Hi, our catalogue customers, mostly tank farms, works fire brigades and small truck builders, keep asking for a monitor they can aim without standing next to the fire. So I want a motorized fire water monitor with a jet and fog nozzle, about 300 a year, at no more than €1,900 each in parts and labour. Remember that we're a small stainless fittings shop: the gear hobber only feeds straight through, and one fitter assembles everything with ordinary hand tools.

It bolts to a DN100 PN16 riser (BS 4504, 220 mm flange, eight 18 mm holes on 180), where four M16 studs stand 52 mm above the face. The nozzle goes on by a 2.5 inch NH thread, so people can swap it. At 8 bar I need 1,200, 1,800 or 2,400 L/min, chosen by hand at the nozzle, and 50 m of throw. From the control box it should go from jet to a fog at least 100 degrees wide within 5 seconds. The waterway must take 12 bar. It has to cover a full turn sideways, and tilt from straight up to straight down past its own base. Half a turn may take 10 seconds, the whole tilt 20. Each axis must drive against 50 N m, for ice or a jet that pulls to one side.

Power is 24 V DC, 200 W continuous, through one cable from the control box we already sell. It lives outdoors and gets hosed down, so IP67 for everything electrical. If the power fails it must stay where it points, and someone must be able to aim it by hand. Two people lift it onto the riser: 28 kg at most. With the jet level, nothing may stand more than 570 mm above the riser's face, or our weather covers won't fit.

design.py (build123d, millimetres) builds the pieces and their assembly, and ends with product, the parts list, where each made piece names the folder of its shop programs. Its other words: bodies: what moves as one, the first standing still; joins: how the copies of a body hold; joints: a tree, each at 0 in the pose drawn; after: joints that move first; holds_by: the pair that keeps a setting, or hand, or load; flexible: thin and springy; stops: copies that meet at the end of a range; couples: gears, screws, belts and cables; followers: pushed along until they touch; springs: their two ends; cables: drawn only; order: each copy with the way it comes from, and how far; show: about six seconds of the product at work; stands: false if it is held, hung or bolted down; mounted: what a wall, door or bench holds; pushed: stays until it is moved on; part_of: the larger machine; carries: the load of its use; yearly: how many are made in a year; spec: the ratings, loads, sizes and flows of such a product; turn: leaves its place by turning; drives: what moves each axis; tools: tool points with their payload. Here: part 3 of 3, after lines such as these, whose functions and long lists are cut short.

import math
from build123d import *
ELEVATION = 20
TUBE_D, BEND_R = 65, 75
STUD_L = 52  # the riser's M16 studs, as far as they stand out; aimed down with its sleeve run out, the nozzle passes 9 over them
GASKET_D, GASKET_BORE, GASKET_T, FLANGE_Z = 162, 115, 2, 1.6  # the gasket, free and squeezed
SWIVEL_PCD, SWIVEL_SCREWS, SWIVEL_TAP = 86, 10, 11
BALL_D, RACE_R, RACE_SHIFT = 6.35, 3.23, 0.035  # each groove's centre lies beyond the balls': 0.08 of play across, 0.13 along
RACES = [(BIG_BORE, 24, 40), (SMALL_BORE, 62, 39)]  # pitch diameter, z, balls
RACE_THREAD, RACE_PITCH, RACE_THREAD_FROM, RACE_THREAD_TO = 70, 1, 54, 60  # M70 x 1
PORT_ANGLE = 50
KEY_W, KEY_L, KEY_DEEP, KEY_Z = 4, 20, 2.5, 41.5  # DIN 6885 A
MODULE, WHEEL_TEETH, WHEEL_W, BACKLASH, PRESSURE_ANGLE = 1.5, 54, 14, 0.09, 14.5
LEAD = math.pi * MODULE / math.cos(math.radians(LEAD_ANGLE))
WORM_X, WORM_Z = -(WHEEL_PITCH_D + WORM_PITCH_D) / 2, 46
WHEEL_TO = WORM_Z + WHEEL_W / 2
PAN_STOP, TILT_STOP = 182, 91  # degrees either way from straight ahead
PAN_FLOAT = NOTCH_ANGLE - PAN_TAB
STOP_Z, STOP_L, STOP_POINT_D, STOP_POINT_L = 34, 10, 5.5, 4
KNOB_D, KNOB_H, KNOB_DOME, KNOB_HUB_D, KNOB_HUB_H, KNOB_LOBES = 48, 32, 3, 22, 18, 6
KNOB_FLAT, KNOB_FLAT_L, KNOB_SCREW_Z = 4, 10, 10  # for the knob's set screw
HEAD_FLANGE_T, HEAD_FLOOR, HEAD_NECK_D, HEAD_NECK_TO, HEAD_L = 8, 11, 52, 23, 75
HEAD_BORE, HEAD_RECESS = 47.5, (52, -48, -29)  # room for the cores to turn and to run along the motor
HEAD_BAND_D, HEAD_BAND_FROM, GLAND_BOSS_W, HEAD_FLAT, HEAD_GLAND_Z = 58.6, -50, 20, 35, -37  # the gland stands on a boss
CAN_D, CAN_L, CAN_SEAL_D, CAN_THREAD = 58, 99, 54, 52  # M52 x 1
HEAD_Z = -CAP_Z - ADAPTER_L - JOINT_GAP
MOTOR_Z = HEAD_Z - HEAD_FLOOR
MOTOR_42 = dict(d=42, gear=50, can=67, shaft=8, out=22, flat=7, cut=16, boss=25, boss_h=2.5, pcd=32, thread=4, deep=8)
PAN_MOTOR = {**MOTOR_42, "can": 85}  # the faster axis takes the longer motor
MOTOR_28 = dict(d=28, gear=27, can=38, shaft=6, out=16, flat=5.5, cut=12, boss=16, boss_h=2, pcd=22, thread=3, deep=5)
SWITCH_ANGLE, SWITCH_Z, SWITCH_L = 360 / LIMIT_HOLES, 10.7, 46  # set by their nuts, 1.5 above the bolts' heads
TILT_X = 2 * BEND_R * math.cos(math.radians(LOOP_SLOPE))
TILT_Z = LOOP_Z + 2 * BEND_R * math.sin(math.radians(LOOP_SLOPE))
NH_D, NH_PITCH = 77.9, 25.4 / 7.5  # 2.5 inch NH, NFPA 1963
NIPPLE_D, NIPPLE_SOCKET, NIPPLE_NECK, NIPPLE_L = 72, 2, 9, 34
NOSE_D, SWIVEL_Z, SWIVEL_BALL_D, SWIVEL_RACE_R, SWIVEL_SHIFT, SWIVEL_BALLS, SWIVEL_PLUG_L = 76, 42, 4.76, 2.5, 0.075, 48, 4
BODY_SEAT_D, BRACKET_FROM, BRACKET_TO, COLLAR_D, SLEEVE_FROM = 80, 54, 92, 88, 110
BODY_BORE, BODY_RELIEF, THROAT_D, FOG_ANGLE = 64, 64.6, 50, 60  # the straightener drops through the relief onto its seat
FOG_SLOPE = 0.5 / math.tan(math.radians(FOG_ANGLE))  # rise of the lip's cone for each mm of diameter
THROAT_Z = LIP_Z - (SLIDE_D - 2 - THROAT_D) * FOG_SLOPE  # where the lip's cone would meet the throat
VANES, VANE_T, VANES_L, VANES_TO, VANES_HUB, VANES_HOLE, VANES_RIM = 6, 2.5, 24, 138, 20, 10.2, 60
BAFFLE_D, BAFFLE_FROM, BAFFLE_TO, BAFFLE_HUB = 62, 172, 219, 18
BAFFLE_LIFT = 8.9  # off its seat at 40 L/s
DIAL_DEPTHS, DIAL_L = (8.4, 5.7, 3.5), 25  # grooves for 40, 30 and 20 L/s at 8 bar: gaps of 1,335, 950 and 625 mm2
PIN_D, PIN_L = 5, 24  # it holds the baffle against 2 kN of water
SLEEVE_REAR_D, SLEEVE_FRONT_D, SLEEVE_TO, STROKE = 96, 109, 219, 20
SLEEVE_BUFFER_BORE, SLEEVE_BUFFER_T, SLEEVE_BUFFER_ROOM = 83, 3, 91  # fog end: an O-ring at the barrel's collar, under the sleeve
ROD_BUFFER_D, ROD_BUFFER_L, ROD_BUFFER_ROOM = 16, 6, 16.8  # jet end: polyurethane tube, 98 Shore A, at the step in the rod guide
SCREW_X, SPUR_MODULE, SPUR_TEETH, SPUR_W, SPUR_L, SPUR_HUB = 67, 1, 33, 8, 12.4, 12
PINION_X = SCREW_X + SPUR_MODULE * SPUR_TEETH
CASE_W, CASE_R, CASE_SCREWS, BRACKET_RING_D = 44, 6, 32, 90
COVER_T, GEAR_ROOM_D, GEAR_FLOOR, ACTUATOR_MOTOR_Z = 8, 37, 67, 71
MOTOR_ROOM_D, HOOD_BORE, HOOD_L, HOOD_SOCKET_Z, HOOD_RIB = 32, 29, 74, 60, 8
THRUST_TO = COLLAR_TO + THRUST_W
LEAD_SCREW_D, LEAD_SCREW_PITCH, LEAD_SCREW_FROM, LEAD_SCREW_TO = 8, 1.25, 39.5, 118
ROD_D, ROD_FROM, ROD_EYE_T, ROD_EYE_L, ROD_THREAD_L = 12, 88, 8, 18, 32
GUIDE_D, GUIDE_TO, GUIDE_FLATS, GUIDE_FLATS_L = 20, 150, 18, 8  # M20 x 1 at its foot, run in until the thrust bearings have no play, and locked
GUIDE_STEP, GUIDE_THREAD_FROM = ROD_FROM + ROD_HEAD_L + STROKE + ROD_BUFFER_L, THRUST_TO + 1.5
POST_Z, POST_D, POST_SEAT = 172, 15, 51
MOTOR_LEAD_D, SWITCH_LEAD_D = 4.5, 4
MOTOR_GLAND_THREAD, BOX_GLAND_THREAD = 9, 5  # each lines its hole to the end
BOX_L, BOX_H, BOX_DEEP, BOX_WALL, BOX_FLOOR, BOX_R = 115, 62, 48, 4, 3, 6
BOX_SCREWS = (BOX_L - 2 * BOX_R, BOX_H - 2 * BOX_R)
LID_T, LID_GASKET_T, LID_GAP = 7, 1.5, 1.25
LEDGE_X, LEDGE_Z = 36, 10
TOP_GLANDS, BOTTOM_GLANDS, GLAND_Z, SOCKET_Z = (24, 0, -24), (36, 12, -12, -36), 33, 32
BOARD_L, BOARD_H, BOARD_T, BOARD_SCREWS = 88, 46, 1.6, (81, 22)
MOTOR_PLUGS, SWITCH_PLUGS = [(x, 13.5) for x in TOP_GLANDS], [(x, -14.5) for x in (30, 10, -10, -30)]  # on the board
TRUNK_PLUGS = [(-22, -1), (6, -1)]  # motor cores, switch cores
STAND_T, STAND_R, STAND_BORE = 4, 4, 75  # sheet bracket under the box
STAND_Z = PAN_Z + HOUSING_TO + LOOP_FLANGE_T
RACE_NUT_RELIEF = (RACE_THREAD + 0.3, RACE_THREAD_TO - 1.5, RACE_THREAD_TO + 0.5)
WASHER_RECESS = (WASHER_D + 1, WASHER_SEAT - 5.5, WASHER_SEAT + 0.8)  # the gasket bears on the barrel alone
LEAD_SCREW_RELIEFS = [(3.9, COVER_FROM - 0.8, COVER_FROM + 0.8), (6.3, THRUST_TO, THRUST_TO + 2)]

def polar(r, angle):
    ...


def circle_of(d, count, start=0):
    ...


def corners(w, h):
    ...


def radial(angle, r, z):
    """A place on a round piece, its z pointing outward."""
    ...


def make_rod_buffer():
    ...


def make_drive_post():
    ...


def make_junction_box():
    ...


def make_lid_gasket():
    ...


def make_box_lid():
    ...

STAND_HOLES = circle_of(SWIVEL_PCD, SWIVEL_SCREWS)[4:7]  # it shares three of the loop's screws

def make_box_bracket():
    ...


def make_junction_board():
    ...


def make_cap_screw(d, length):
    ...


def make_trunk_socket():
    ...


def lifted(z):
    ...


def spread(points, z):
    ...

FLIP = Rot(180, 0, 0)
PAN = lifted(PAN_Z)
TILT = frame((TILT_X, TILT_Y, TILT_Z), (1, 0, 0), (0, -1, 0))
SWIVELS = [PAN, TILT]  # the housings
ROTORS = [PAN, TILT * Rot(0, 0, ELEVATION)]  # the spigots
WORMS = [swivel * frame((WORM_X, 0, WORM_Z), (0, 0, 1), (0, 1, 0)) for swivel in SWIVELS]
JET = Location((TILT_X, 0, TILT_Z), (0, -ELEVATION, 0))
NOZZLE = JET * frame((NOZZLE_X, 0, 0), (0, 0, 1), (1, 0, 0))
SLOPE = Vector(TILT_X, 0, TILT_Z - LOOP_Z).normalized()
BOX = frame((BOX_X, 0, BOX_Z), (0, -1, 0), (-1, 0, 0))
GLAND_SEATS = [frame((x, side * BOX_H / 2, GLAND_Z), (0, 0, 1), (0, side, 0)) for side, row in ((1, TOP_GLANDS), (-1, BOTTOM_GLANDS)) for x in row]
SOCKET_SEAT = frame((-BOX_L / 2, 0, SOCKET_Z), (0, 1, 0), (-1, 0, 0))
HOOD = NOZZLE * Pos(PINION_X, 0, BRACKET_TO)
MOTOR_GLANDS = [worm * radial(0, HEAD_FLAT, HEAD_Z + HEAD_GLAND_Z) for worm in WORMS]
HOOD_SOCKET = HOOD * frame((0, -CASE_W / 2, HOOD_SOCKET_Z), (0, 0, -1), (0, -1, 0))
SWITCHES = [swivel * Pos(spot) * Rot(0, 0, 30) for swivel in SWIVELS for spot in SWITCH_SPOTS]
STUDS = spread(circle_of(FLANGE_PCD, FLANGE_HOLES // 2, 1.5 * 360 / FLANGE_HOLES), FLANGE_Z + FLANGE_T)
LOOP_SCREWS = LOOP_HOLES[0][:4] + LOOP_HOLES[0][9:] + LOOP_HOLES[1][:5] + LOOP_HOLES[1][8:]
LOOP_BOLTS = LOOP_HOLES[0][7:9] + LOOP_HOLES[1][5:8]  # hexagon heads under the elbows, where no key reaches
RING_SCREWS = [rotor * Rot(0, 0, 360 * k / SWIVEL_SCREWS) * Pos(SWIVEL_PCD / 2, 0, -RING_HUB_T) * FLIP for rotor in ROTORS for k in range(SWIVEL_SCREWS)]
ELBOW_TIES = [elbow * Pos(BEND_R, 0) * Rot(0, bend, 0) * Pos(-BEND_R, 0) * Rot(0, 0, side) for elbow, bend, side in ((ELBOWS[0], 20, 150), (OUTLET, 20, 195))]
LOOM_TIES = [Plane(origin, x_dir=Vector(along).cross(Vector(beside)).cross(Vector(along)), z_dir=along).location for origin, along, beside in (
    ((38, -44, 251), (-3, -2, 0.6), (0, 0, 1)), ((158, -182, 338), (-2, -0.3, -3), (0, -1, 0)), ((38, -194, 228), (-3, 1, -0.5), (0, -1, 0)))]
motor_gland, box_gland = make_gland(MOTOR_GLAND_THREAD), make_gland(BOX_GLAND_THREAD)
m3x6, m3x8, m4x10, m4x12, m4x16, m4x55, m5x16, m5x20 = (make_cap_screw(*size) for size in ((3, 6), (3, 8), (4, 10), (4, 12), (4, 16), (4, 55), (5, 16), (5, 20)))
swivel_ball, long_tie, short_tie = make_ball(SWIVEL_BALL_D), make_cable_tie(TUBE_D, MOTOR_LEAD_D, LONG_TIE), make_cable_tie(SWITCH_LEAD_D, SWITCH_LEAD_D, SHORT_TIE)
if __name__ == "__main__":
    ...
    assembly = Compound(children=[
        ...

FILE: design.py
        NOZZLE * Pos(SCREW_X, 0, GUIDE_STEP - ROD_BUFFER_L) * make_rod_buffer(),  # Rod buffer-1
        NOZZLE * radial(0, POST_SEAT, POST_Z) * make_drive_post(),  # Drive post-1
        NOZZLE * radial(0, SCREW_X + ROD_EYE_T / 2, POST_Z) * make_cap_screw(6, 30),  # Post screw-1
        lifted(STAND_Z) * make_box_bracket(),  # Box bracket-1
        *[place * m5x20 for place in spread(STAND_HOLES, STAND_Z + STAND_T)],  # Box bracket screw
        BOX * make_junction_box(),  # Junction box-1
        *[BOX * place * FLIP * m4x10 for place in spread(corners(*BOX_SCREWS), -STAND_T)],  # Box screw
        BOX * lifted(LEDGE_Z) * make_junction_board(),  # Junction board-1
        *[BOX * place * m3x6 for place in spread(corners(*BOARD_SCREWS), LEDGE_Z + BOARD_T)],  # Board screw
        *[BOX * place * box_gland for place in GLAND_SEATS],  # Box gland
        BOX * SOCKET_SEAT * make_trunk_socket(),  # Trunk socket-1
        BOX * lifted(BOX_DEEP + (LID_GAP - LID_GASKET_T) / 2) * make_lid_gasket(),  # Lid gasket-1
        BOX * lifted(BOX_DEEP + LID_GAP) * make_box_lid(),  # Box lid-1
        *[BOX * place * m4x12 for place in spread(corners(*BOX_SCREWS), BOX_DEEP + LID_GAP + LID_T - 3)],  # Lid screw
        *[place * long_tie for place in ELBOW_TIES],  # Elbow tie
        *[place * short_tie for place in LOOM_TIES],  # Loom tie
    ])


# ---------------------------------------------------------------- the product
def at(place, *point):
    return [round(v, 3) for v in (place * Pos(*point)).position]


def way(place, *direction):
    return [round(v, 6) for v in (place * Pos(*direction)).position - place.position]


def copies(name, count, first=1):
    return [f"{name}-{k}" for k in range(first, first + count)]


def share(k, **counts):
    """The copies that belong to swivel k (0 pan, 1 tilt), by piece and number in each swivel."""
    return [copy for name, count in counts.items() for copy in copies(name.replace("_", " "), count, k * count + 1)]


def made(name, material, finish, **more):
    return {name: {"folder": name.lower().replace(" ", "_"), "material": material, "finish": finish, **more}}


def bought(name, what, finish=None, **more):
    return {name: {"bought": what, **({"finish": finish} if finish else {}), **more}}


def thread(male, d, pitch, start, end, x=0, y=0):
    return {"male": male, "d": d, "pitch": pitch, "from": [x, y, start], "to": [x, y, end]}


def gear_motor(name, size, grams, shaft_grams):
    rpm, torque, _ = RATINGS[name]
    what = f"planetary gear motor {size['d']} mm, 24 V, {rpm} rpm, {torque} N m"
    holes = [thread(False, size["thread"], {3: 0.5, 4: 0.7}[size["thread"]], 0, -size["deep"], x, y) for x, y in circle_of(size["pcd"], 4, 45)]
    return {**bought(f"{name} gear motor", what, "grey zinc steel", material="steel and zinc", grams=grams, threads=holes),
            **bought(f"{name} motor shaft", what, "steel", material="steel C45", grams=shaft_grams)}


def drive(name, gain, travel):
    """Gain is the joint's torque or force for each N m of the gear motor, travel its degrees or mm for each turn."""
    rpm, torque, limit = RATINGS[name]
    return {"joint": name.lower(), "by": [f"{name} gear motor-1", f"{name} motor shaft-1"],
            "rated": round(torque * gain), "peak": round(limit * torque * gain), "speed": round(rpm / 60 * travel, 1)}


def put(what, direction=None, travel=None, **more):
    return {"put": [what] if isinstance(what, str) else what, **({"from": direction, "travel": travel} if direction else {}), **more}


def sidestep(copy, place, lift):
    """A screw under an overhang comes in from the side, then goes down its hole; an open-jaw torque wrench tightens it."""
    slant = 70 * (copy == "Loop bolt-4")  # round what stands behind it
    return put(copy, path=[way(place, 0, 0, lift), way(place, 60, slant, 0)])


def ball_steps(balls, angles, place, port):
    """Each ball is fed through the port and pushed round to its place, the farthest first."""
    turns = sorted(zip(balls, [angle - 360 * (angle > 180) for angle in angles]), key=lambda ball: -abs(ball[1]))
    return [put(ball, port, 30, **({"turn": {"at": at(place, 0, 0, 0), "axis": way(place, 0, 0, 1), "angle": -angle}} if angle else {})) for ball, angle in turns]


STEEL, ALUMINIUM, RED, BRIGHT = "stainless steel 304", "aluminium 6061-T6", "#c8141e paint", "stainless steel"
ANODISED, RUBBER = "black anodised", "black rubber"
BALLS = sum(count for *_, count in RACES)
ALONG, UPWARD = way(NOZZLE, 0, 0, 1), way(NOZZLE, 1, 0, 0)
BACKWARD = way(NOZZLE, 0, 0, -1)
NAMES = ("Pan", "Tilt")


def swivel_steps(k):
    """Spigot, housing, balls, worm drive and switches of one swivel, built on the bench."""
    swivel, worm, one = SWIVELS[k], WORMS[k], lambda name: f"{name}-{k + 1}"
    axis, knob_side, motor_side, front = way(swivel, 0, 0, 1), way(worm, 0, 0, 1), way(worm, 0, 0, -1), way(swivel, 1, 0, 0)
    back, port = way(swivel, 0, 0, -1), way(swivel, *polar(1, PORT_ANGLE), 0)
    angles = [360 * i / count for *_, count in RACES for i in range(count)]
    inner, outer = share(k, Worm_bearing_inner_ring=2), share(k, Worm_bearing_outer_ring=2)
    seals, gaskets, nuts = share(k, Shaft_seal=2), share(k, Boss_gasket=2), share(k, Switch_nut=4)
    dowels = share(k, Dowel=2)
    motor = [put(one("Motor head")),
             put(one("Motor gland"), axis, 20),  # its cores are drawn through before the motor goes in
             put([f"{NAMES[k]} gear motor-1", f"{NAMES[k]} motor shaft-1"], motor_side, 120),
             put(share(k, Motor_screw=4), knob_side, 30),
             put(one("Motor coupling"), knob_side, 40),
             put(one("Coupling screw"), axis, 40),
             put(one("Can seal"), motor_side, 90),
             put(one("Motor can"), motor_side, 90)]
    return [put(one("Spigot")),
            put(one("Race ring"), axis, 70),
            put(one("Wheel key"), way(ROTORS[k], 1, 0, 0), 25),
            put(one("Worm wheel"), axis, 60),
            put(one("Race nut"), axis, 40),
            put(dowels[0], back, 10),
            put([one("Grease seal"), one("Guard seal"), one("Water seal")], axis, 80),
            put(f"{NAMES[k]} dog-1", way(ROTORS[k], -1, 0, 0), 50),
            put(one("Swivel housing"), axis, 90),
            put(dowels[1], axis, 10),
            *ball_steps(share(k, Ball=BALLS), angles, swivel, port),
            put([one("Short port plug"), one("Long port plug")], port, 25),
            # While it still turns all round, the greased swivel is rolled in under a quarter more than its working load, which beds and work-hardens its four races
            put(one("Stop screw"), front, 15),
            put(one("Worm shaft"), knob_side, 115, lead=LEAD, at=at(worm, 0, 0, 0)),
            put([inner[0], outer[0]], knob_side, 50),
            put([inner[1], outer[1]], motor_side, 30),
            put(seals[0], knob_side, 35),
            put(seals[1], motor_side, 20),
            {"group": f"cap {k}", "steps": [put(one("Bearing cap")), put(gaskets[0], motor_side, 10)]},  # each shim goes onto its pilot, where the sealant keeps it
            put(f"@cap {k}", knob_side, 40),
            put(share(k, Cap_screw=4), knob_side, 30),
            put(one("Handwheel locknut"), knob_side, 25),
            put(one("Handwheel"), knob_side, 25),
            put(one("Handwheel screw"), axis, 25),
            {"group": f"adapter {k}", "steps": [put(one("Motor adapter")), put(gaskets[1], knob_side, 10)]},
            put(f"@adapter {k}", motor_side, 25),
            put(share(k, Adapter_screw=4), motor_side, 40),
            put(one("Head gasket"), motor_side, 10),
            {"group": f"motor {k}", "steps": motor},
            put(f"@motor {k}", motor_side, 40),
            put(share(k, Head_screw=4), motor_side, 190),
            put(one("Grease nipple"), axis, 45),
            put(one("Switch bracket"), front, 20),
            put(share(k, Bracket_screw=2), front, 35),
            {"group": f"first switch {k}", "steps": [put(f"Proximity switch-{2 * k + 1}"), put(nuts[0], back, 30)]},
            {"group": f"second switch {k}", "steps": [put(f"Proximity switch-{2 * k + 2}"), put(nuts[2], back, 30)]},
            put(f"@first switch {k}", axis, 90),
            put(f"@second switch {k}", axis, 90),
            put([nuts[1], nuts[3]], back, 35),
            put(one("Face seal"), back, 10)]


def limit_steps(k):
    axis, back, nuts = way(ROTORS[k], 0, 0, 1), way(ROTORS[k], 0, 0, -1), share(k, Limit_nut=4)
    steps = []
    for i, bolt in enumerate(share(k, Limit_bolt=2)):
        steps += [{"group": bolt.lower(), "steps": [put(bolt), put(nuts[2 * i], back, 25)]}, put(f"@{bolt.lower()}", axis, 25), put(nuts[2 * i + 1], back, 12)]
    return steps


NOZZLE_STEPS = [
    {"group": "stem", "steps": [put("Stem-1"), put("Dial pin-1", UPWARD, 30), put("Baffle-1", BACKWARD, 120), put("Baffle spring-1", BACKWARD, 75)]},
    put("Nozzle barrel-1"),
    put("Straightener-1", BACKWARD, 115),
    put("@stem", ALONG, 110),
    put("Stem nut-1", BACKWARD, 95),
    put("Sleeve buffer-1", ALONG, 120),
    put("Sleeve seal-1", ALONG, 35),
    {"group": "sleeve", "steps": [put("Pattern sleeve-1"), put("Bumper-1", ALONG, 35)]},
    put("@sleeve", ALONG, 120),
    put("Drive post-1", UPWARD, 15),
    {"group": "actuator", "steps": [
        put("Actuator case-1"),
        put(["Pattern gear motor-1", "Pattern motor shaft-1"], ALONG, 45),
        put(copies("Pattern motor screw", 4), BACKWARD, 30),
        {"group": "lead screw", "steps": [put("Lead screw-1"), put(["Thrust bearing inner ring-1", "Thrust bearing outer ring-1"], BACKWARD, 45),
                                          put(["Thrust bearing inner ring-2", "Thrust bearing outer ring-2"], ALONG, 45)]},
        put("@lead screw", ALONG, 60),
        {"group": "rod", "steps": [put("Push rod-1"), put("Rod buffer-1", ALONG, 75), put("Rod seal-1", ALONG, 60)]},
        put("@rod", ALONG, 75),
        put("Rod guide-1", ALONG, 100),
        put("Spur gear-1", BACKWARD, 35),
        put("Spur gear-2", BACKWARD, 35),
        put("Override seal-1", BACKWARD, 20),
        put("Cover gasket-1", BACKWARD, 20),
        put("Gear cover-1", BACKWARD, 20),
        put(["Tail bearing inner ring-1", "Tail bearing outer ring-1"], BACKWARD, 20),
        put("Override nut-1", BACKWARD, 15),
        put(copies("Cover screw", 2), BACKWARD, 25),
        {"group": "hood", "steps": [put("Motor hood-1"), put("Hood seal-1", BACKWARD, 10), put("Pattern socket-1", way(HOOD_SOCKET, 0, 0, 1), 15)]},
        put("@hood", ALONG, 95),
        put(copies("Hood screw", 4), BACKWARD, 65)]},
    put("@actuator", BACKWARD, 160),
    put("Nozzle coupling-1", BACKWARD, 35),
    *ball_steps(copies("Coupling ball", SWIVEL_BALLS), [360 * k / SWIVEL_BALLS for k in range(SWIVEL_BALLS)], NOZZLE, way(NOZZLE, 0, 1, 0)),
    put("Coupling plug-1", way(NOZZLE, 0, 1, 0), 15),
    put("Post screw-1", UPWARD, 90),
    put("Case set screw-1", way(NOZZLE, 0, 1, 0), 15),
    put("Nozzle gasket-1", BACKWARD, 35)]

BOX_STEPS = [
    put("Junction box-1"),
    put("Junction board-1", [-1, 0, 0], 50),
    put(copies("Board screw", 4), [-1, 0, 0], 50),
    put(copies("Box gland", len(TOP_GLANDS)), [0, 0, 1], 15),
    put(copies("Box gland", len(BOTTOM_GLANDS), len(TOP_GLANDS) + 1), [0, 0, -1], 15),
    put("Trunk socket-1", [0, 1, 0], 20),
    put("Box bracket-1", [1, 0, 0], 20),
    put(copies("Box screw", 4), [1, 0, 0], 20)]

MONITOR_STEPS = [
    put("@base"),
    put("@pan swivel", [0, 0, 1], 40),
    *[sidestep(f"Ring screw-{k + 1}", place, 16.3) for k, place in enumerate(RING_SCREWS[:SWIVEL_SCREWS])],
    put("@loop", [0, 0, 1], 30),
    put(copies("Loop screw", 4), [0, 0, 1], 25),
    sidestep("Loop screw-5", LOOP_SCREWS[4], 15.3),
    put("@junction box", path=[[0, 0, 5], [-60, 0, 0]]),
    put(copies("Box bracket screw", 2), [0, 0, 1], 90),
    put("Box bracket screw-3", path=[[0, 0, 20.3], [-12, -30, 0]]),
    put("@tilt swivel", path=[[0, 14, 0], [260, 0, 0]]),
    *[sidestep(f"Loop bolt-{k + 1}", place, 16.3) for k, place in enumerate(LOOP_BOLTS)],
    put(copies("Loop screw", len(LOOP_SCREWS) - 5, 6), [0, -1, 0], 25),
    put("@outlet", [0, 1, 0], 150),
    *[sidestep(f"Ring screw-{k + 1}", RING_SCREWS[k], 16.3) for k in (10, 11, 19)],
    put(copies("Ring screw", 7, 13), [0, 1, 0], 25),
    put("@nozzle", ALONG, 40),
    put("Pattern plug-1", way(HOOD_SOCKET, 0, 0, 1), 15),
    *[put(tie, in_place="tied") for tie in (*copies("Elbow tie", len(ELBOW_TIES)), *copies("Loom tie", len(LOOM_TIES)))],
    # The box is shut last, once the leads are plugged in
    put("Lid gasket-1", [-1, 0, 0], 10),
    put("Box lid-1", [-1, 0, 0], 15),
    put(copies("Lid screw", 4), [-1, 0, 0], 25)]

ORDER = [
    {"group": "base", "steps": [put("Inlet flange-1"), put("Inlet cone-1", [0, 0, 1], 15), put("Limit ring-1", [0, 0, 1], 15), *limit_steps(0)]},
    {"group": "loop", "steps": [put("Loop flange-1"), put("Elbow-1", [0, 0, 1], 15), put("Loop tube-1", [0, -1, 0], 15), put("Elbow-2", [0, -1, 0], 15), put("Elbow-3", [*SLOPE], 15),
                                put("Loop flange-2", [0, 1, 0], 15), put("Pilot seal-1", [0, 0, -1], 15), put("Pilot seal-2", [0, 1, 0], 15)]},
    {"group": "outlet", "steps": [put("Limit ring-2"), put("Outlet elbow-1", [0, 1, 0], 15), put("Outlet nipple-1", ALONG, 15), *limit_steps(1)]},
    {"group": "pan swivel", "steps": swivel_steps(0)},
    {"group": "tilt swivel", "steps": swivel_steps(1)},
    {"group": "nozzle", "steps": NOZZLE_STEPS},
    {"group": "junction box", "steps": BOX_STEPS},
    {"group": "monitor", "steps": MONITOR_STEPS},
    # On site it is lowered over the riser's studs
    put(copies("Flange stud", 4)),
    put("Flange gasket-1", [0, 0, 1], 60),
    put("@monitor", [0, 0, 1], 60),
    *[put(f"{name}-{k + 1}", path=[[0, 0, 35], [*at(place, 0, 0, 0)[:2], 0]]) for name in ("Flange washer", "Flange nut") for k, place in enumerate(STUDS)]]


def lead(d, finish, *points):
    """A cable through (body, point) or (body, point, direction); a direction left out follows the neighbours."""
    through = []
    for k, (body, point, *given) in enumerate(points):
        heading = Vector(given[0]) if given else (Vector(points[k + 1][1]) - Vector(point)).normalized() + (Vector(point) - Vector(points[k - 1][1])).normalized()
        through.append([body, list(point), [round(v, 4) for v in heading.normalized()]])
    return {"d": d, "finish": finish, "through": through}


def on(body, place, *points):
    return [(body, at(place, *p[:3]), way(place, *p[3:])) if len(p) > 3 else (body, at(place, *p)) for p in points]


def into_box(gland, plug):
    """Through one of the box's glands and down onto its plug."""
    return on("turret", BOX * GLAND_SEATS[gland], (0, 0, 21, 0, 0, -1), (0, 0, -2, 0, 0, -1)) + on("turret", BOX, (*plug, LEDGE_Z + 8, 0, 0, -1))


def tied(body, tie, x):
    """Straight through a cable tie, x from its middle."""
    return on(body, tie, (x, 0, -2, 0, 0, 1), (x, 0, 2, 0, 0, 1))


def motor_lead(k, *route):
    return lead(MOTOR_LEAD_D, RUBBER, *on("turret", MOTOR_GLANDS[k], (0, 0, 2, 0, 0, 1), (0, 0, 21, 0, 0, 1)), *route, *into_box(k, MOTOR_PLUGS[k]))


def switch_lead(k, *route):
    start = on("turret", SWITCHES[k], (0, 0, SWITCH_Z + SWITCH_L, 0, 0, 1))
    return lead(SWITCH_LEAD_D, "grey plastic", *start, *route, *into_box(len(TOP_GLANDS) + k, SWITCH_PLUGS[k]))


def turret(*points):
    return on("turret", Location(), *points)


def drive_cores(worm, motor, side):
    end = MOTOR_Z - motor["gear"] - motor["can"] - 6
    gland, gap = HEAD_Z + HEAD_GLAND_Z, (HEAD_BORE + motor["d"]) / 4
    points = [(HEAD_FLAT + 2, side, gland, -1, 0, 0), (gap + 7, side, gland, -1, 0, 0), (gap, side, gland - 7, 0, 0, -1), (gap, side, end + 4, 0, 0, -1),
              (11, 7.5 * side, end - 11), (0, 13.9 * side, end, 0, 0, 1)]
    return lead(1.5, "red plastic" if side > 0 else RUBBER, *on("turret", worm, *points))


def pattern_cores(side):
    end = ACTUATOR_MOTOR_Z + MOTOR_28["gear"] + MOTOR_28["can"] + 6 - BRACKET_TO
    points = [(side, 8 - CASE_W / 2, HOOD_SOCKET_Z, 0, 1, 0), (0, 9.2 * side, end, 0, 0, -1)]
    return lead(1.2, "red plastic" if side > 0 else RUBBER, *on("head", HOOD, *points))


# Supply: one rail, 24 V DC, 10 A at most, from the wall box. That box holds the three reversing drivers with their current limits, a 15 A fuse and
# the stop button, which cuts the rail. Its trunk cable plugs into the 12-pin socket, and the junction board hands the cores on:
#   pins 1, 2    pan motor, 4.5 A rated, 5.6 A limit: driver 1, plug J3, black lead 1
#   pins 3, 4    tilt motor, 2.8 A rated, 3.4 A limit: driver 2, plug J4, black lead 2
#   pins 5, 6    pattern motor, 0.5 A rated, 1 A limit, which also ends its stroke: driver 3, plug J5, black lead 3, slack across the tilt joint, M12 plug on the hood
#   pins 7, 8    24 V and 0 V for the switches, fused on the board at 0.2 A
#   pins 9 to 12 right, left, up and down switches: inputs 1 to 4, plugs J6 to J9, grey leads
# The switches are PNP and normally closed: a cut lead, a loose plug or a blown fuse reads as a limit.
# The worms and the lead screw lock themselves, so there are no brakes; there are no encoders.
# Each lead goes through its gland before its contacts are pushed into the plug.
CABLES = [
    motor_lead(0, *turret((-49, -96, 278), (-50, -66, 324), (-79, -38, 355))),
    motor_lead(1, *turret((64, -212, 272), (34, -198, 262), (-12, -138, 258), (-40, -88, 276), (-44, -50, 324), (-79, -14, 359))),
    lead(MOTOR_LEAD_D, RUBBER, *on("head", HOOD_SOCKET, (0, -22, 23, 0, -1, 0)),
         *on("head", NOZZLE, (30, -60, 158), (-20, -62, 184), (-62, -54, 210), (-92, -58, 202), (-84, -70, 170), (-52, -58, 124), (-28, -50, 62), (-16, -50, 4)),
         *tied("head", ELBOW_TIES[1], (TUBE_D + MOTOR_LEAD_D) / 2), *on("head", JET, (12, 30, -4)),
         *turret((TILT_X + 4, 60, TILT_Z - 10), (152, 76, 330), (134, 78, 262), (70, 66, 238), (29, 44, 250)),
         *tied("turret", ELBOW_TIES[0], (TUBE_D + MOTOR_LEAD_D) / 2), *turret((-4, 22, 310), (-40, 24, 348), (-79, 24, 364)), *into_box(2, MOTOR_PLUGS[2])),
    switch_lead(0, *turret((56, -26, 228)), *tied("turret", LOOM_TIES[0], 0), *turret((-5, -64, 255), (-48, -66, 250), (-80, -64, 224), (-97, -52, 204))),
    switch_lead(1, *turret((60, 2, 232)), *tied("turret", LOOM_TIES[0], SWITCH_LEAD_D), *turret((-3, -62, 260), (-50, -70, 254), (-86, -66, 222), (-98, -36, 196))),
    switch_lead(2, *turret((182, -170, 362)), *tied("turret", LOOM_TIES[1], 0), *turret((122, -186, 282), (86, -196, 246)), *tied("turret", LOOM_TIES[2], 0),
                *turret((4, -150, 230), (-26, -84, 252), (-64, -76, 240), (-92, -62, 208), (-100, -18, 189))),
    switch_lead(3, *turret((186, -178, 376)), *tied("turret", LOOM_TIES[1], SWITCH_LEAD_D), *turret((124, -190, 280), (88, -200, 244)), *tied("turret", LOOM_TIES[2], SWITCH_LEAD_D),
                *turret((1, -153, 227), (-28, -89, 250), (-67, -81, 238), (-97, -64, 202), (-102, 2, 182))),
    *[drive_cores(worm, motor, side) for worm, motor in zip(WORMS, (PAN_MOTOR, MOTOR_42)) for side in (1, -1)],
    *[pattern_cores(side) for side in (1, -1)],
    *[lead(4, RUBBER, *on("turret", BOX, (11 - BOX_L / 2, 0, SOCKET_Z + rise, 1, 0, 0), (*plug, LEDGE_Z + 8, 0, 0, -1))) for plug, rise in zip(TRUNK_PLUGS, (-1, 5))]]

# Gear motors: rpm, rated N m, and the driver's current limit over the rated current, which spares wheels, keys and bearings
RATINGS = {"Pan": (216, 2.4, 1.25), "Tilt": (90, 2.7, 1.2), "Pattern": (220, 0.2, 2)}
TORQUE_GAIN = 0.4 * WHEEL_TEETH  # the worms pass on 40 % of the power
THRUST_GAIN = 0.25 * 2000 * math.pi / LEAD_SCREW_PITCH  # spur gears and greased lead screw pass on 25 %
STANDARD_PARTS = {
    "ISO4017 M5x16": ["Ring screw", "Loop bolt"], "ISO4762 M5x16": ["Head screw"], "ISO4762 M5x20": ["Box bracket screw"], "ISO2338 4x8": ["Dowel"],
    "ISO4762 M4x12": ["Cap screw", "Adapter screw", "Motor screw", "Lid screw"], "ISO4762 M4x10": ["Bracket screw", "Box screw"],
    "ISO4762 M4x16": ["Cover screw"], "ISO4762 M4x55": ["Hood screw"], "ISO4762 M3x8": ["Pattern motor screw"], "ISO4762 M3x6": ["Board screw"],
    "ISO4762 M6x30": ["Post screw"], "ISO4017 M6x20": ["Limit bolt"], "ISO4032 M6": ["Limit nut"], "ISO4035 M10": ["Handwheel locknut"],
    "ISO7040 M10": ["Stem nut"], "ISO4032 M16": ["Flange nut"], "ISO7089 M16": ["Flange washer"],
    "ISO4026 M8x5": ["Short port plug"], "ISO4026 M8x6": ["Long port plug"], "ISO4026 M5x6": ["Coupling screw", "Case set screw"],
    "ISO4026 M6x4": ["Coupling plug"], "ISO4026 M4x6": ["Handwheel screw"], "BALL 4.76": ["Coupling ball"]}
# Bearings, with the grams of their inner and outer rings
BEARINGS = {"Worm": ("angular contact ball bearing 7001 B 2RS, 12 x 28 x 8, 40 degrees, stainless", 6, 15),
            "Thrust": ("angular contact ball bearing 719/8, 8 x 19 x 6, 25 degrees, stainless", 2, 5)}
O_RINGS = {"Face seal": "69x2.5", "Grease seal": "81x2", "Guard seal": "64x2", "Water seal": "61x3", "Pilot seal": "61x2.5", "Shaft seal": "9.5x1.5",
           "Can seal": "51x2", "Sleeve seal": "80x2", "Hood seal": "34x1.5", "Rod seal": "9x1.5", "Override seal": "4x1.5"}
ON_ROTOR = dict(Limit_ring=1, Ring_screw=SWIVEL_SCREWS, Limit_bolt=2, Limit_nut=4, Spigot=1, Race_ring=1, Race_nut=1, Wheel_key=1, Worm_wheel=1,
                Face_seal=1, Grease_seal=1, Guard_seal=1, Water_seal=1)
ON_WORM = dict(Worm_shaft=1, Worm_bearing_inner_ring=2, Shaft_seal=2, Handwheel_locknut=1, Handwheel=1, Handwheel_screw=1, Motor_coupling=1, Coupling_screw=1)
ON_HOUSING = dict(Swivel_housing=1, Ball=BALLS, Short_port_plug=1, Long_port_plug=1, Grease_nipple=1, Worm_bearing_outer_ring=2, Bearing_cap=1, Cap_screw=4, Motor_adapter=1,
                  Adapter_screw=4, Motor_head=1, Head_screw=4, Motor_screw=4, Can_seal=1, Motor_can=1, Motor_gland=1, Switch_bracket=1, Bracket_screw=2, Proximity_switch=2,
                  Switch_nut=4, Loop_flange=1, Pilot_seal=1, Boss_gasket=2, Head_gasket=1, Stop_screw=1)
MOUTH = at(NOZZLE, 0, 0, SLEEVE_TO)

product = {
    "name": "Electric fire water monitor",
    "yearly": 300,
    "pieces": {
        **made("Flange gasket", "rubber EPDM", RUBBER),
        **made("Inlet flange", STEEL, RED), **made("Inlet cone", STEEL, RED), **made("Limit ring", STEEL, RED),
        **made("Spigot", ALUMINIUM, ANODISED, threads=[thread(True, RACE_THREAD, RACE_PITCH, RACE_THREAD_FROM, RACE_THREAD_TO)]),
        **made("Worm wheel", "phosphor bronze", "bronze"),
        **made("Pan dog", STEEL, BRIGHT), **made("Tilt dog", STEEL, BRIGHT),
        **made("Swivel housing", STEEL, RED), **made("Loop flange", STEEL, RED),
        **made("Worm shaft", "stainless steel 420", BRIGHT), **made("Motor coupling", "stainless steel 303", BRIGHT),
        **made("Bearing cap", ALUMINIUM, ANODISED), **made("Motor adapter", ALUMINIUM, ANODISED), **made("Switch bracket", ALUMINIUM, ANODISED),
        **made("Motor head", ALUMINIUM, ANODISED, threads=[thread(True, CAN_THREAD, 1, -HEAD_L - 8, -HEAD_L - 16)]),
        **made("Motor can", ALUMINIUM, ANODISED, threads=[thread(False, CAN_THREAD, 1, -6.5, -19)]),
        **made("Elbow", STEEL, RED), **made("Loop tube", STEEL, RED), **made("Outlet elbow", STEEL, RED),
        **made("Outlet nipple", STEEL, RED, threads=[thread(True, NH_D, NH_PITCH, NIPPLE_NECK + 3, NIPPLE_L)]),
        **made("Nozzle coupling", ALUMINIUM, ANODISED, threads=[thread(False, NH_D, NH_PITCH, 0, WASHER_RECESS[1])]),
        **made("Nozzle barrel", ALUMINIUM, ANODISED),
        **made("Nozzle gasket", "rubber EPDM", RUBBER), **made("Bumper", "rubber EPDM", RUBBER),
        **made("Straightener", ALUMINIUM, ANODISED), **made("Stem", STEEL, BRIGHT), **made("Baffle", ALUMINIUM, ANODISED),
        **made("Baffle spring", "stainless spring steel 301", BRIGHT), **made("Pattern sleeve", ALUMINIUM, ANODISED),
        **made("Actuator case", ALUMINIUM, ANODISED, threads=[thread(False, GUIDE_D, 1, THRUST_TO, BRACKET_TO, SCREW_X)]),

        **made("Rod guide", ALUMINIUM, ANODISED, threads=[thread(True, GUIDE_D, 1, GUIDE_THREAD_FROM, BRACKET_TO + 2)]),
        **made("Gear cover", ALUMINIUM, ANODISED), **made("Motor hood", ALUMINIUM, ANODISED),
        **made("Drive post", ALUMINIUM, ANODISED), **made("Spur gear", "brass C360", "brass"),
        **made("Lead screw", "stainless steel 303", BRIGHT, threads=[thread(True, LEAD_SCREW_D, LEAD_SCREW_PITCH, LEAD_SCREW_RELIEFS[1][2], LEAD_SCREW_TO)]),
        **made("Push rod", "phosphor bronze", "nickel", threads=[thread(False, LEAD_SCREW_D, LEAD_SCREW_PITCH, 0, ROD_THREAD_L)]),
        **made("Junction box", ALUMINIUM, "#a9adaf paint"), **made("Box lid", ALUMINIUM, "#a9adaf paint"), **made("Lid gasket", "rubber EPDM", RUBBER),
        **made("Box bracket", STEEL, BRIGHT), **made("Junction board", "FR4", "green"),
        **made("Boss gasket", "PET", "black plastic"), **made("Head gasket", "rubber NBR", RUBBER), **made("Cover gasket", "rubber NBR", RUBBER),
        **made("Race ring", STEEL, BRIGHT), **made("Race nut", STEEL, BRIGHT, threads=[thread(False, RACE_THREAD, RACE_PITCH, WHEEL_TO, RACE_NUT_RELIEF[1])]),
        **made("Rod buffer", "TPU", "black plastic"),
        **{name: {"bought": size, "material": STEEL, "finish": BRIGHT} for size, names in STANDARD_PARTS.items() for name in names},
        **{f"{name} bearing {ring} ring": {"bought": what, "material": "stainless steel 420", "finish": BRIGHT, "grams": grams}
           for name, (what, *masses) in BEARINGS.items() for ring, grams in zip(("inner", "outer"), masses)},
        **{f"Tail bearing {ring} ring": {"bought": "BEARING 625", "material": "stainless steel 420", "finish": BRIGHT} for ring in ("inner", "outer")},
        **{name: {"bought": f"ORING {size}", "material": "rubber NBR"} for name, size in O_RINGS.items()},
        **bought("Sleeve buffer", f"ORING {SLEEVE_BUFFER_BORE}x{SLEEVE_BUFFER_T}", material="rubber EPDM"),
        **bought("Ball", f"BALL {BALL_D}", BRIGHT, material="stainless steel 440C"),  # hardened to 58 HRC, ISO 3290 grade 28
        **bought("Flange stud", f"ROD M16x{STUD_L}", BRIGHT, material=STEEL, hosted=True),
        **bought("Override nut", "DIN1587 M5", "brass", material="brass"),
        **bought("Dial pin", f"hardened dowel pin {PIN_D} m6 x {PIN_L}, stainless steel C1, ISO 8734", BRIGHT, material="stainless steel 420", grams=3.6),
        **bought("Loop screw", "socket cap screw M5 x 16 with captive washer, ISO 10644, stainless", BRIGHT, material=STEEL, grams=4.3, threads=[thread(True, 5, 0.8, 0, -15)]),
        **bought("Stop screw", f"set screw M8 x {STOP_L} with dog point, DIN 915, stainless", BRIGHT, material=STEEL, grams=2.8, threads=[thread(True, 8, 1.25, 0, STOP_POINT_L - STOP_L)]),
        **bought("Wheel key", f"parallel key DIN6885 A 4 x 4 x {KEY_L}, stainless steel", BRIGHT, material=STEEL, grams=2.4),
        **bought("Grease nipple", "grease nipple M6, DIN 71412 C, 90 degrees, stainless", BRIGHT, material=STEEL, grams=8.3, threads=[thread(True, 6, 1, 0, -5.5)]),
        **bought("Handwheel", "star knob 48, six lobes, M10 threaded bush with M4 side thread", "black plastic", material="pa6, glass-filled", grams=42,
                 threads=[thread(False, 10, 1.5, 0, 18), {**thread(False, 4, 0.7, 0, 0), "from": [5, 0, KNOB_SCREW_Z], "to": [KNOB_HUB_D / 2, 0, KNOB_SCREW_Z]}]),
        **bought("Proximity switch", "inductive proximity switch M12 x 1, 4 mm, PNP, normally closed, 10 to 30 V, IP67", "chrome", material="brass", grams=25,
                 threads=[thread(True, 12, 1, 1.4, SWITCH_L - 8)]),
        **bought("Switch nut", "sensor lock nut M12 x 1, 17 across flats", "chrome", material="brass", grams=4.5, threads=[thread(False, 12, 1, 0, 4)]),
        **bought("Motor gland", "cable gland M12 x 1.5, cable 3 to 6 mm, nylon, IP68", "black plastic", material="pa6", grams=4, threads=[thread(True, 12, 1.5, 0, -MOTOR_GLAND_THREAD)]),
        **bought("Box gland", "cable gland M12 x 1.5, short thread, cable 3 to 6 mm, nylon, IP68", "light grey plastic", material="pa6", grams=4,
                 threads=[thread(True, 12, 1.5, 0, -BOX_GLAND_THREAD)]),
        **bought("Trunk socket", "circular connector M20 x 1, panel socket, 12 pins, keyed, 250 V, 7 A, IP67", "chrome", material="brass", grams=32,
                 threads=[thread(True, 20, 1, 0, -7)]),
        **bought("Pattern socket", "circular connector M12 A, 3 pins, panel, M16 x 1.5, 250 V, 4 A, IP67", "nickel", material="brass", grams=16,
                 threads=[thread(True, 16, 1.5, 0, -8), thread(True, 12, 1, 5, 14)]),
        **bought("Pattern plug", "circular cable plug M12 A, 3 contacts, angled, moulded on, 250 V, 4 A, IP67", "black plastic", material="pa66", grams=12, threads=[thread(False, 12, 1, 6, 14)]),
        **{name: {"bought": f"cable tie {size}, black nylon", "finish": "black plastic", "material": "pa66", "grams": grams, "flexible": True}
           for name, size, grams in (("Elbow tie", "3.6 x 300", 1.4), ("Loom tie", "2.5 x 100", 0.2))},
        **gear_motor("Pan", PAN_MOTOR, 780, 11.8), **gear_motor("Tilt", MOTOR_42, 690, 11.8), **gear_motor("Pattern", MOTOR_28, 155, 5.3)},
    "bodies": {
        "base": ["Inlet flange-1", "Inlet cone-1", "Dowel-1", *share(0, **ON_ROTOR)],
        "turret": [*share(0, **ON_HOUSING), *share(1, **ON_HOUSING), "Pan gear motor-1", "Tilt gear motor-1", *copies("Elbow", 3), "Loop tube-1", *copies("Loop screw", len(LOOP_SCREWS)),
                   *copies("Loop bolt", len(LOOP_BOLTS)), "Box bracket-1", *copies("Box bracket screw", 3), "Junction box-1", *copies("Box screw", 4), "Junction board-1",
                   *copies("Board screw", 4), *copies("Box gland", len(GLAND_SEATS)), "Trunk socket-1", "Lid gasket-1", "Box lid-1", *copies("Lid screw", 4),
                   "Dowel-2", "Dowel-4", "Elbow tie-1", *copies("Loom tie", len(LOOM_TIES))],
        "head": [*share(1, **ON_ROTOR), "Outlet elbow-1", "Outlet nipple-1", "Nozzle coupling-1", "Nozzle gasket-1", "Nozzle barrel-1", "Sleeve seal-1",
                 *copies("Coupling ball", SWIVEL_BALLS), "Coupling plug-1", "Tilt dog-1", "Dowel-3", "Elbow tie-2",
                 "Straightener-1", "Stem-1", "Stem nut-1", "Baffle spring-1", "Dial pin-1", "Actuator case-1", "Case set screw-1", "Gear cover-1", *copies("Cover screw", 2),
                 *copies("Hood screw", 4), "Motor hood-1", "Hood seal-1", "Pattern socket-1", "Pattern plug-1", "Pattern gear motor-1", *copies("Pattern motor screw", 4),
                 *copies("Thrust bearing outer ring", 2), "Tail bearing outer ring-1", "Rod guide-1", "Cover gasket-1", "Rod buffer-1", "Sleeve buffer-1"],
        "pan dog": ["Pan dog-1"],
        "pan worm": [*share(0, **ON_WORM), "Pan motor shaft-1"],
        "tilt worm": [*share(1, **ON_WORM), "Tilt motor shaft-1"],
        "sleeve": ["Pattern sleeve-1", "Bumper-1", "Drive post-1", "Post screw-1", "Push rod-1", "Rod seal-1"],
        "lead screw": ["Lead screw-1", "Spur gear-2", *copies("Thrust bearing inner ring", 2), "Tail bearing inner ring-1", "Override nut-1", "Override seal-1"],
        "pinion": ["Spur gear-1", "Pattern motor shaft-1"],
        "baffle": ["Baffle-1"]},
    "joins": [
        # TIG welds, purged inside: fillets of 3 at the inlet flange and the nipple, and everywhere else butts through the whole wall
        *[[a, b, "weld"] for a, b in (("Inlet flange-1", "Inlet cone-1"), ("Inlet cone-1", "Limit ring-1"), ("Loop flange-1", "Elbow-1"), ("Elbow-1", "Loop tube-1"),
                                      ("Loop tube-1", "Elbow-2"), ("Elbow-2", "Elbow-3"), ("Elbow-3", "Loop flange-2"), ("Limit ring-2", "Outlet elbow-1"),
                                      ("Outlet elbow-1", "Outlet nipple-1"))],
        *[[ring, f"Worm shaft-{k + 1}", "press"] for k in (0, 1) for ring in share(k, Worm_bearing_inner_ring=2)],
        *[[ring, f"Swivel housing-{k + 1}", "press"] for k in (0, 1) for ring in share(k, Worm_bearing_outer_ring=2)],
        ["Straightener-1", "Nozzle barrel-1", "press"], ["Dial pin-1", "Stem-1", "press"],
        *[[f"Dowel-{2 * k + 1 + i}", f"{seat}-{k + 1}", "press"] for k in (0, 1) for i, seat in enumerate(("Spigot", "Swivel housing"))],
        *[[ring, "Lead screw-1", "press"] for ring in copies("Thrust bearing inner ring", 2)], ["Tail bearing inner ring-1", "Lead screw-1", "press"], ["Tail bearing outer ring-1", "Gear cover-1", "press"],
        ["Elbow tie-1", "Elbow-1", "tie"], ["Elbow tie-2", "Outlet elbow-1", "tie"],
        *[[f"{ring}-{k}", f"Spigot-{k}", "glue"] for ring in ("Race ring", "Worm wheel", "Race nut") for k in (1, 2)],  # anaerobic retaining compound with activator, in seats and thread
        # Here the glue is strong thread locker. The other screws get a medium grade, which seals their threads and parts steel from aluminium
        *[[f"{plug}-{k}", f"Swivel housing-{k}", "glue"] for plug in ("Short port plug", "Long port plug", "Stop screw") for k in (1, 2)],
        ["Coupling plug-1", "Nozzle coupling-1", "glue"], ["Rod guide-1", "Actuator case-1", "glue"], ["Override nut-1", "Lead screw-1", "glue"]],
    "joints": [
        {"name": "pan", "type": "hinge", "on": "base", "moves": "turret", "at": at(PAN, 0, 0, WORM_Z), "axis": [0, 0, 1], "range": [-PAN_STOP, PAN_STOP]},
        {"name": "pan dog", "type": "hinge", "on": "base", "moves": "pan dog", "at": at(PAN, 0, 0, STOP_Z), "axis": [0, 0, 1], "range": [-PAN_FLOAT, PAN_FLOAT]},
        {"name": "tilt", "type": "hinge", "on": "turret", "moves": "head", "at": at(TILT, 0, 0, WORM_Z), "axis": [0, -1, 0], "range": [-TILT_STOP - ELEVATION, TILT_STOP - ELEVATION]},
        {"name": "pattern", "type": "slide", "on": "head", "moves": "sleeve", "at": at(NOZZLE, 0, 0, POST_Z), "axis": ALONG, "range": [0, STROKE]},
        *[{"name": name, "type": "hinge", "on": "turret", "moves": name, "at": at(worm, 0, 0, 0), "axis": way(worm, 0, 0, 1)} for name, worm in zip(("pan worm", "tilt worm"), WORMS)],
        *[{"name": name, "type": "hinge", "on": "head", "moves": name, "at": at(NOZZLE, x, 0, GEAR_FLOOR), "axis": ALONG} for name, x in (("lead screw", SCREW_X), ("pinion", PINION_X))],
        # The flow dial: pressed in off its pin, turned to another groove and let go
        {"name": "dial", "type": "turn-slide", "on": "head", "moves": "baffle", "at": at(NOZZLE, 0, 0, BAFFLE_TO), "axis": BACKWARD,
         "range": {"slide": [0, BAFFLE_LIFT], "turn": [0, 180]}, "after": {"dial.slide": DIAL_DEPTHS[0] + 0.3}, "holds_by": ["Dial pin-1", "Baffle-1"]}],
    "stops": [{"joint": "pattern", "at": 0, "between": ["Pattern sleeve-1", "Sleeve buffer-1"]}, {"joint": "pattern", "at": STROKE, "between": ["Push rod-1", "Rod buffer-1"]},
              *[{"joint": "pan", "at": side * PAN_STOP, "between": ["Pan dog-1", "Worm wheel-1"]} for side in (-1, 1)],
              *[{"joint": "pan dog", "at": side * PAN_FLOAT, "between": ["Pan dog-1", "Worm wheel-1"]} for side in (-1, 1)],
              *[{"joint": "tilt", "at": side * TILT_STOP - ELEVATION, "between": ["Tilt dog-1", "Stop screw-2"]} for side in (-1, 1)],
              {"joint": "dial.slide", "at": 0, "between": ["Baffle-1", "Dial pin-1"]}, {"joint": "dial.slide", "at": BAFFLE_LIFT, "between": ["Baffle-1", "Nozzle barrel-1"]}],
    "couples": [
        {"follows": "pan worm", "drive": "pan", "ratio": -WHEEL_TEETH, "between": ["Worm shaft-1", "Worm wheel-1"]},
        {"follows": "tilt worm", "drive": "tilt", "ratio": WHEEL_TEETH, "between": ["Worm shaft-2", "Worm wheel-2"]},
        {"follows": "lead screw", "drive": "pattern", "ratio": -360 / LEAD_SCREW_PITCH, "between": ["Lead screw-1", "Push rod-1"]},
        {"follows": "pinion", "drive": "lead screw", "ratio": -1, "between": ["Spur gear-1", "Spur gear-2"]}],
    "followers": [{"joint": "pan dog", "between": ["Pan dog-1", "Stop screw-1"], "pushed": True}],
    "springs": [{"copy": "Baffle spring-1", "from": ["head", at(NOZZLE, 0, 0, VANES_TO)], "to": ["baffle", at(NOZZLE, 0, 0, BAFFLE_FROM)]}],
    "drives": [drive("Pan", TORQUE_GAIN, 360 / WHEEL_TEETH), drive("Tilt", TORQUE_GAIN, 360 / WHEEL_TEETH), drive("Pattern", THRUST_GAIN, LEAD_SCREW_PITCH)],
    "tools": [{"on": "Nozzle barrel-1", "at": MOUTH, "payload_kg": 1}],  # the water in the outlet and the nozzle
    "carries": [{"on": ["Nozzle barrel-1"], "newtons": 1600, "way": BACKWARD}],  # recoil at 2,400 L/min
    "cables": CABLES,
    "order": ORDER,
    "show": [{"move": {"pan": -45, "tilt": 25}, "seconds": 2.5}, {"move": {"pattern": STROKE}, "seconds": 1.5}, {"move": {"pan": 45, "tilt": -30}, "seconds": 4},
             {"move": {"pan": 0, "tilt": 0, "pattern": 0}, "seconds": 3}],
    "stands": False,
    "mounted": ["Flange gasket-1", *copies("Flange stud", 4)],
    "part_of": "fire main with a DN100 riser",
    "spec": {
        "grams": 21500,
        "volts": 24, "watts": 200,
        "ip": 67,  # of the box, the switches, the motor cans and the actuator
        "mates": [["Inlet flange-1", "PCD 180"]],
        "loads": [{"in": "Loop tube-1", "bar": 12}, {"in": "Inlet cone-1", "bar": 12}, {"in": "Nozzle barrel-1", "bar": 12},
                  {"joint": "pan", "newton_metres": 50}, {"joint": "tilt", "newton_metres": 50}],
        "flows": [{"of": "water", "bar": 8, "in": [0, 0, FLANGE_Z + 3],
                   "out": at(NOZZLE, BAFFLE_D / 2 - 2, 0, THROAT_Z + (BAFFLE_D - 4 - THROAT_D) * FOG_SLOPE + BAFFLE_LIFT / 2), "bore": 5}]},
}
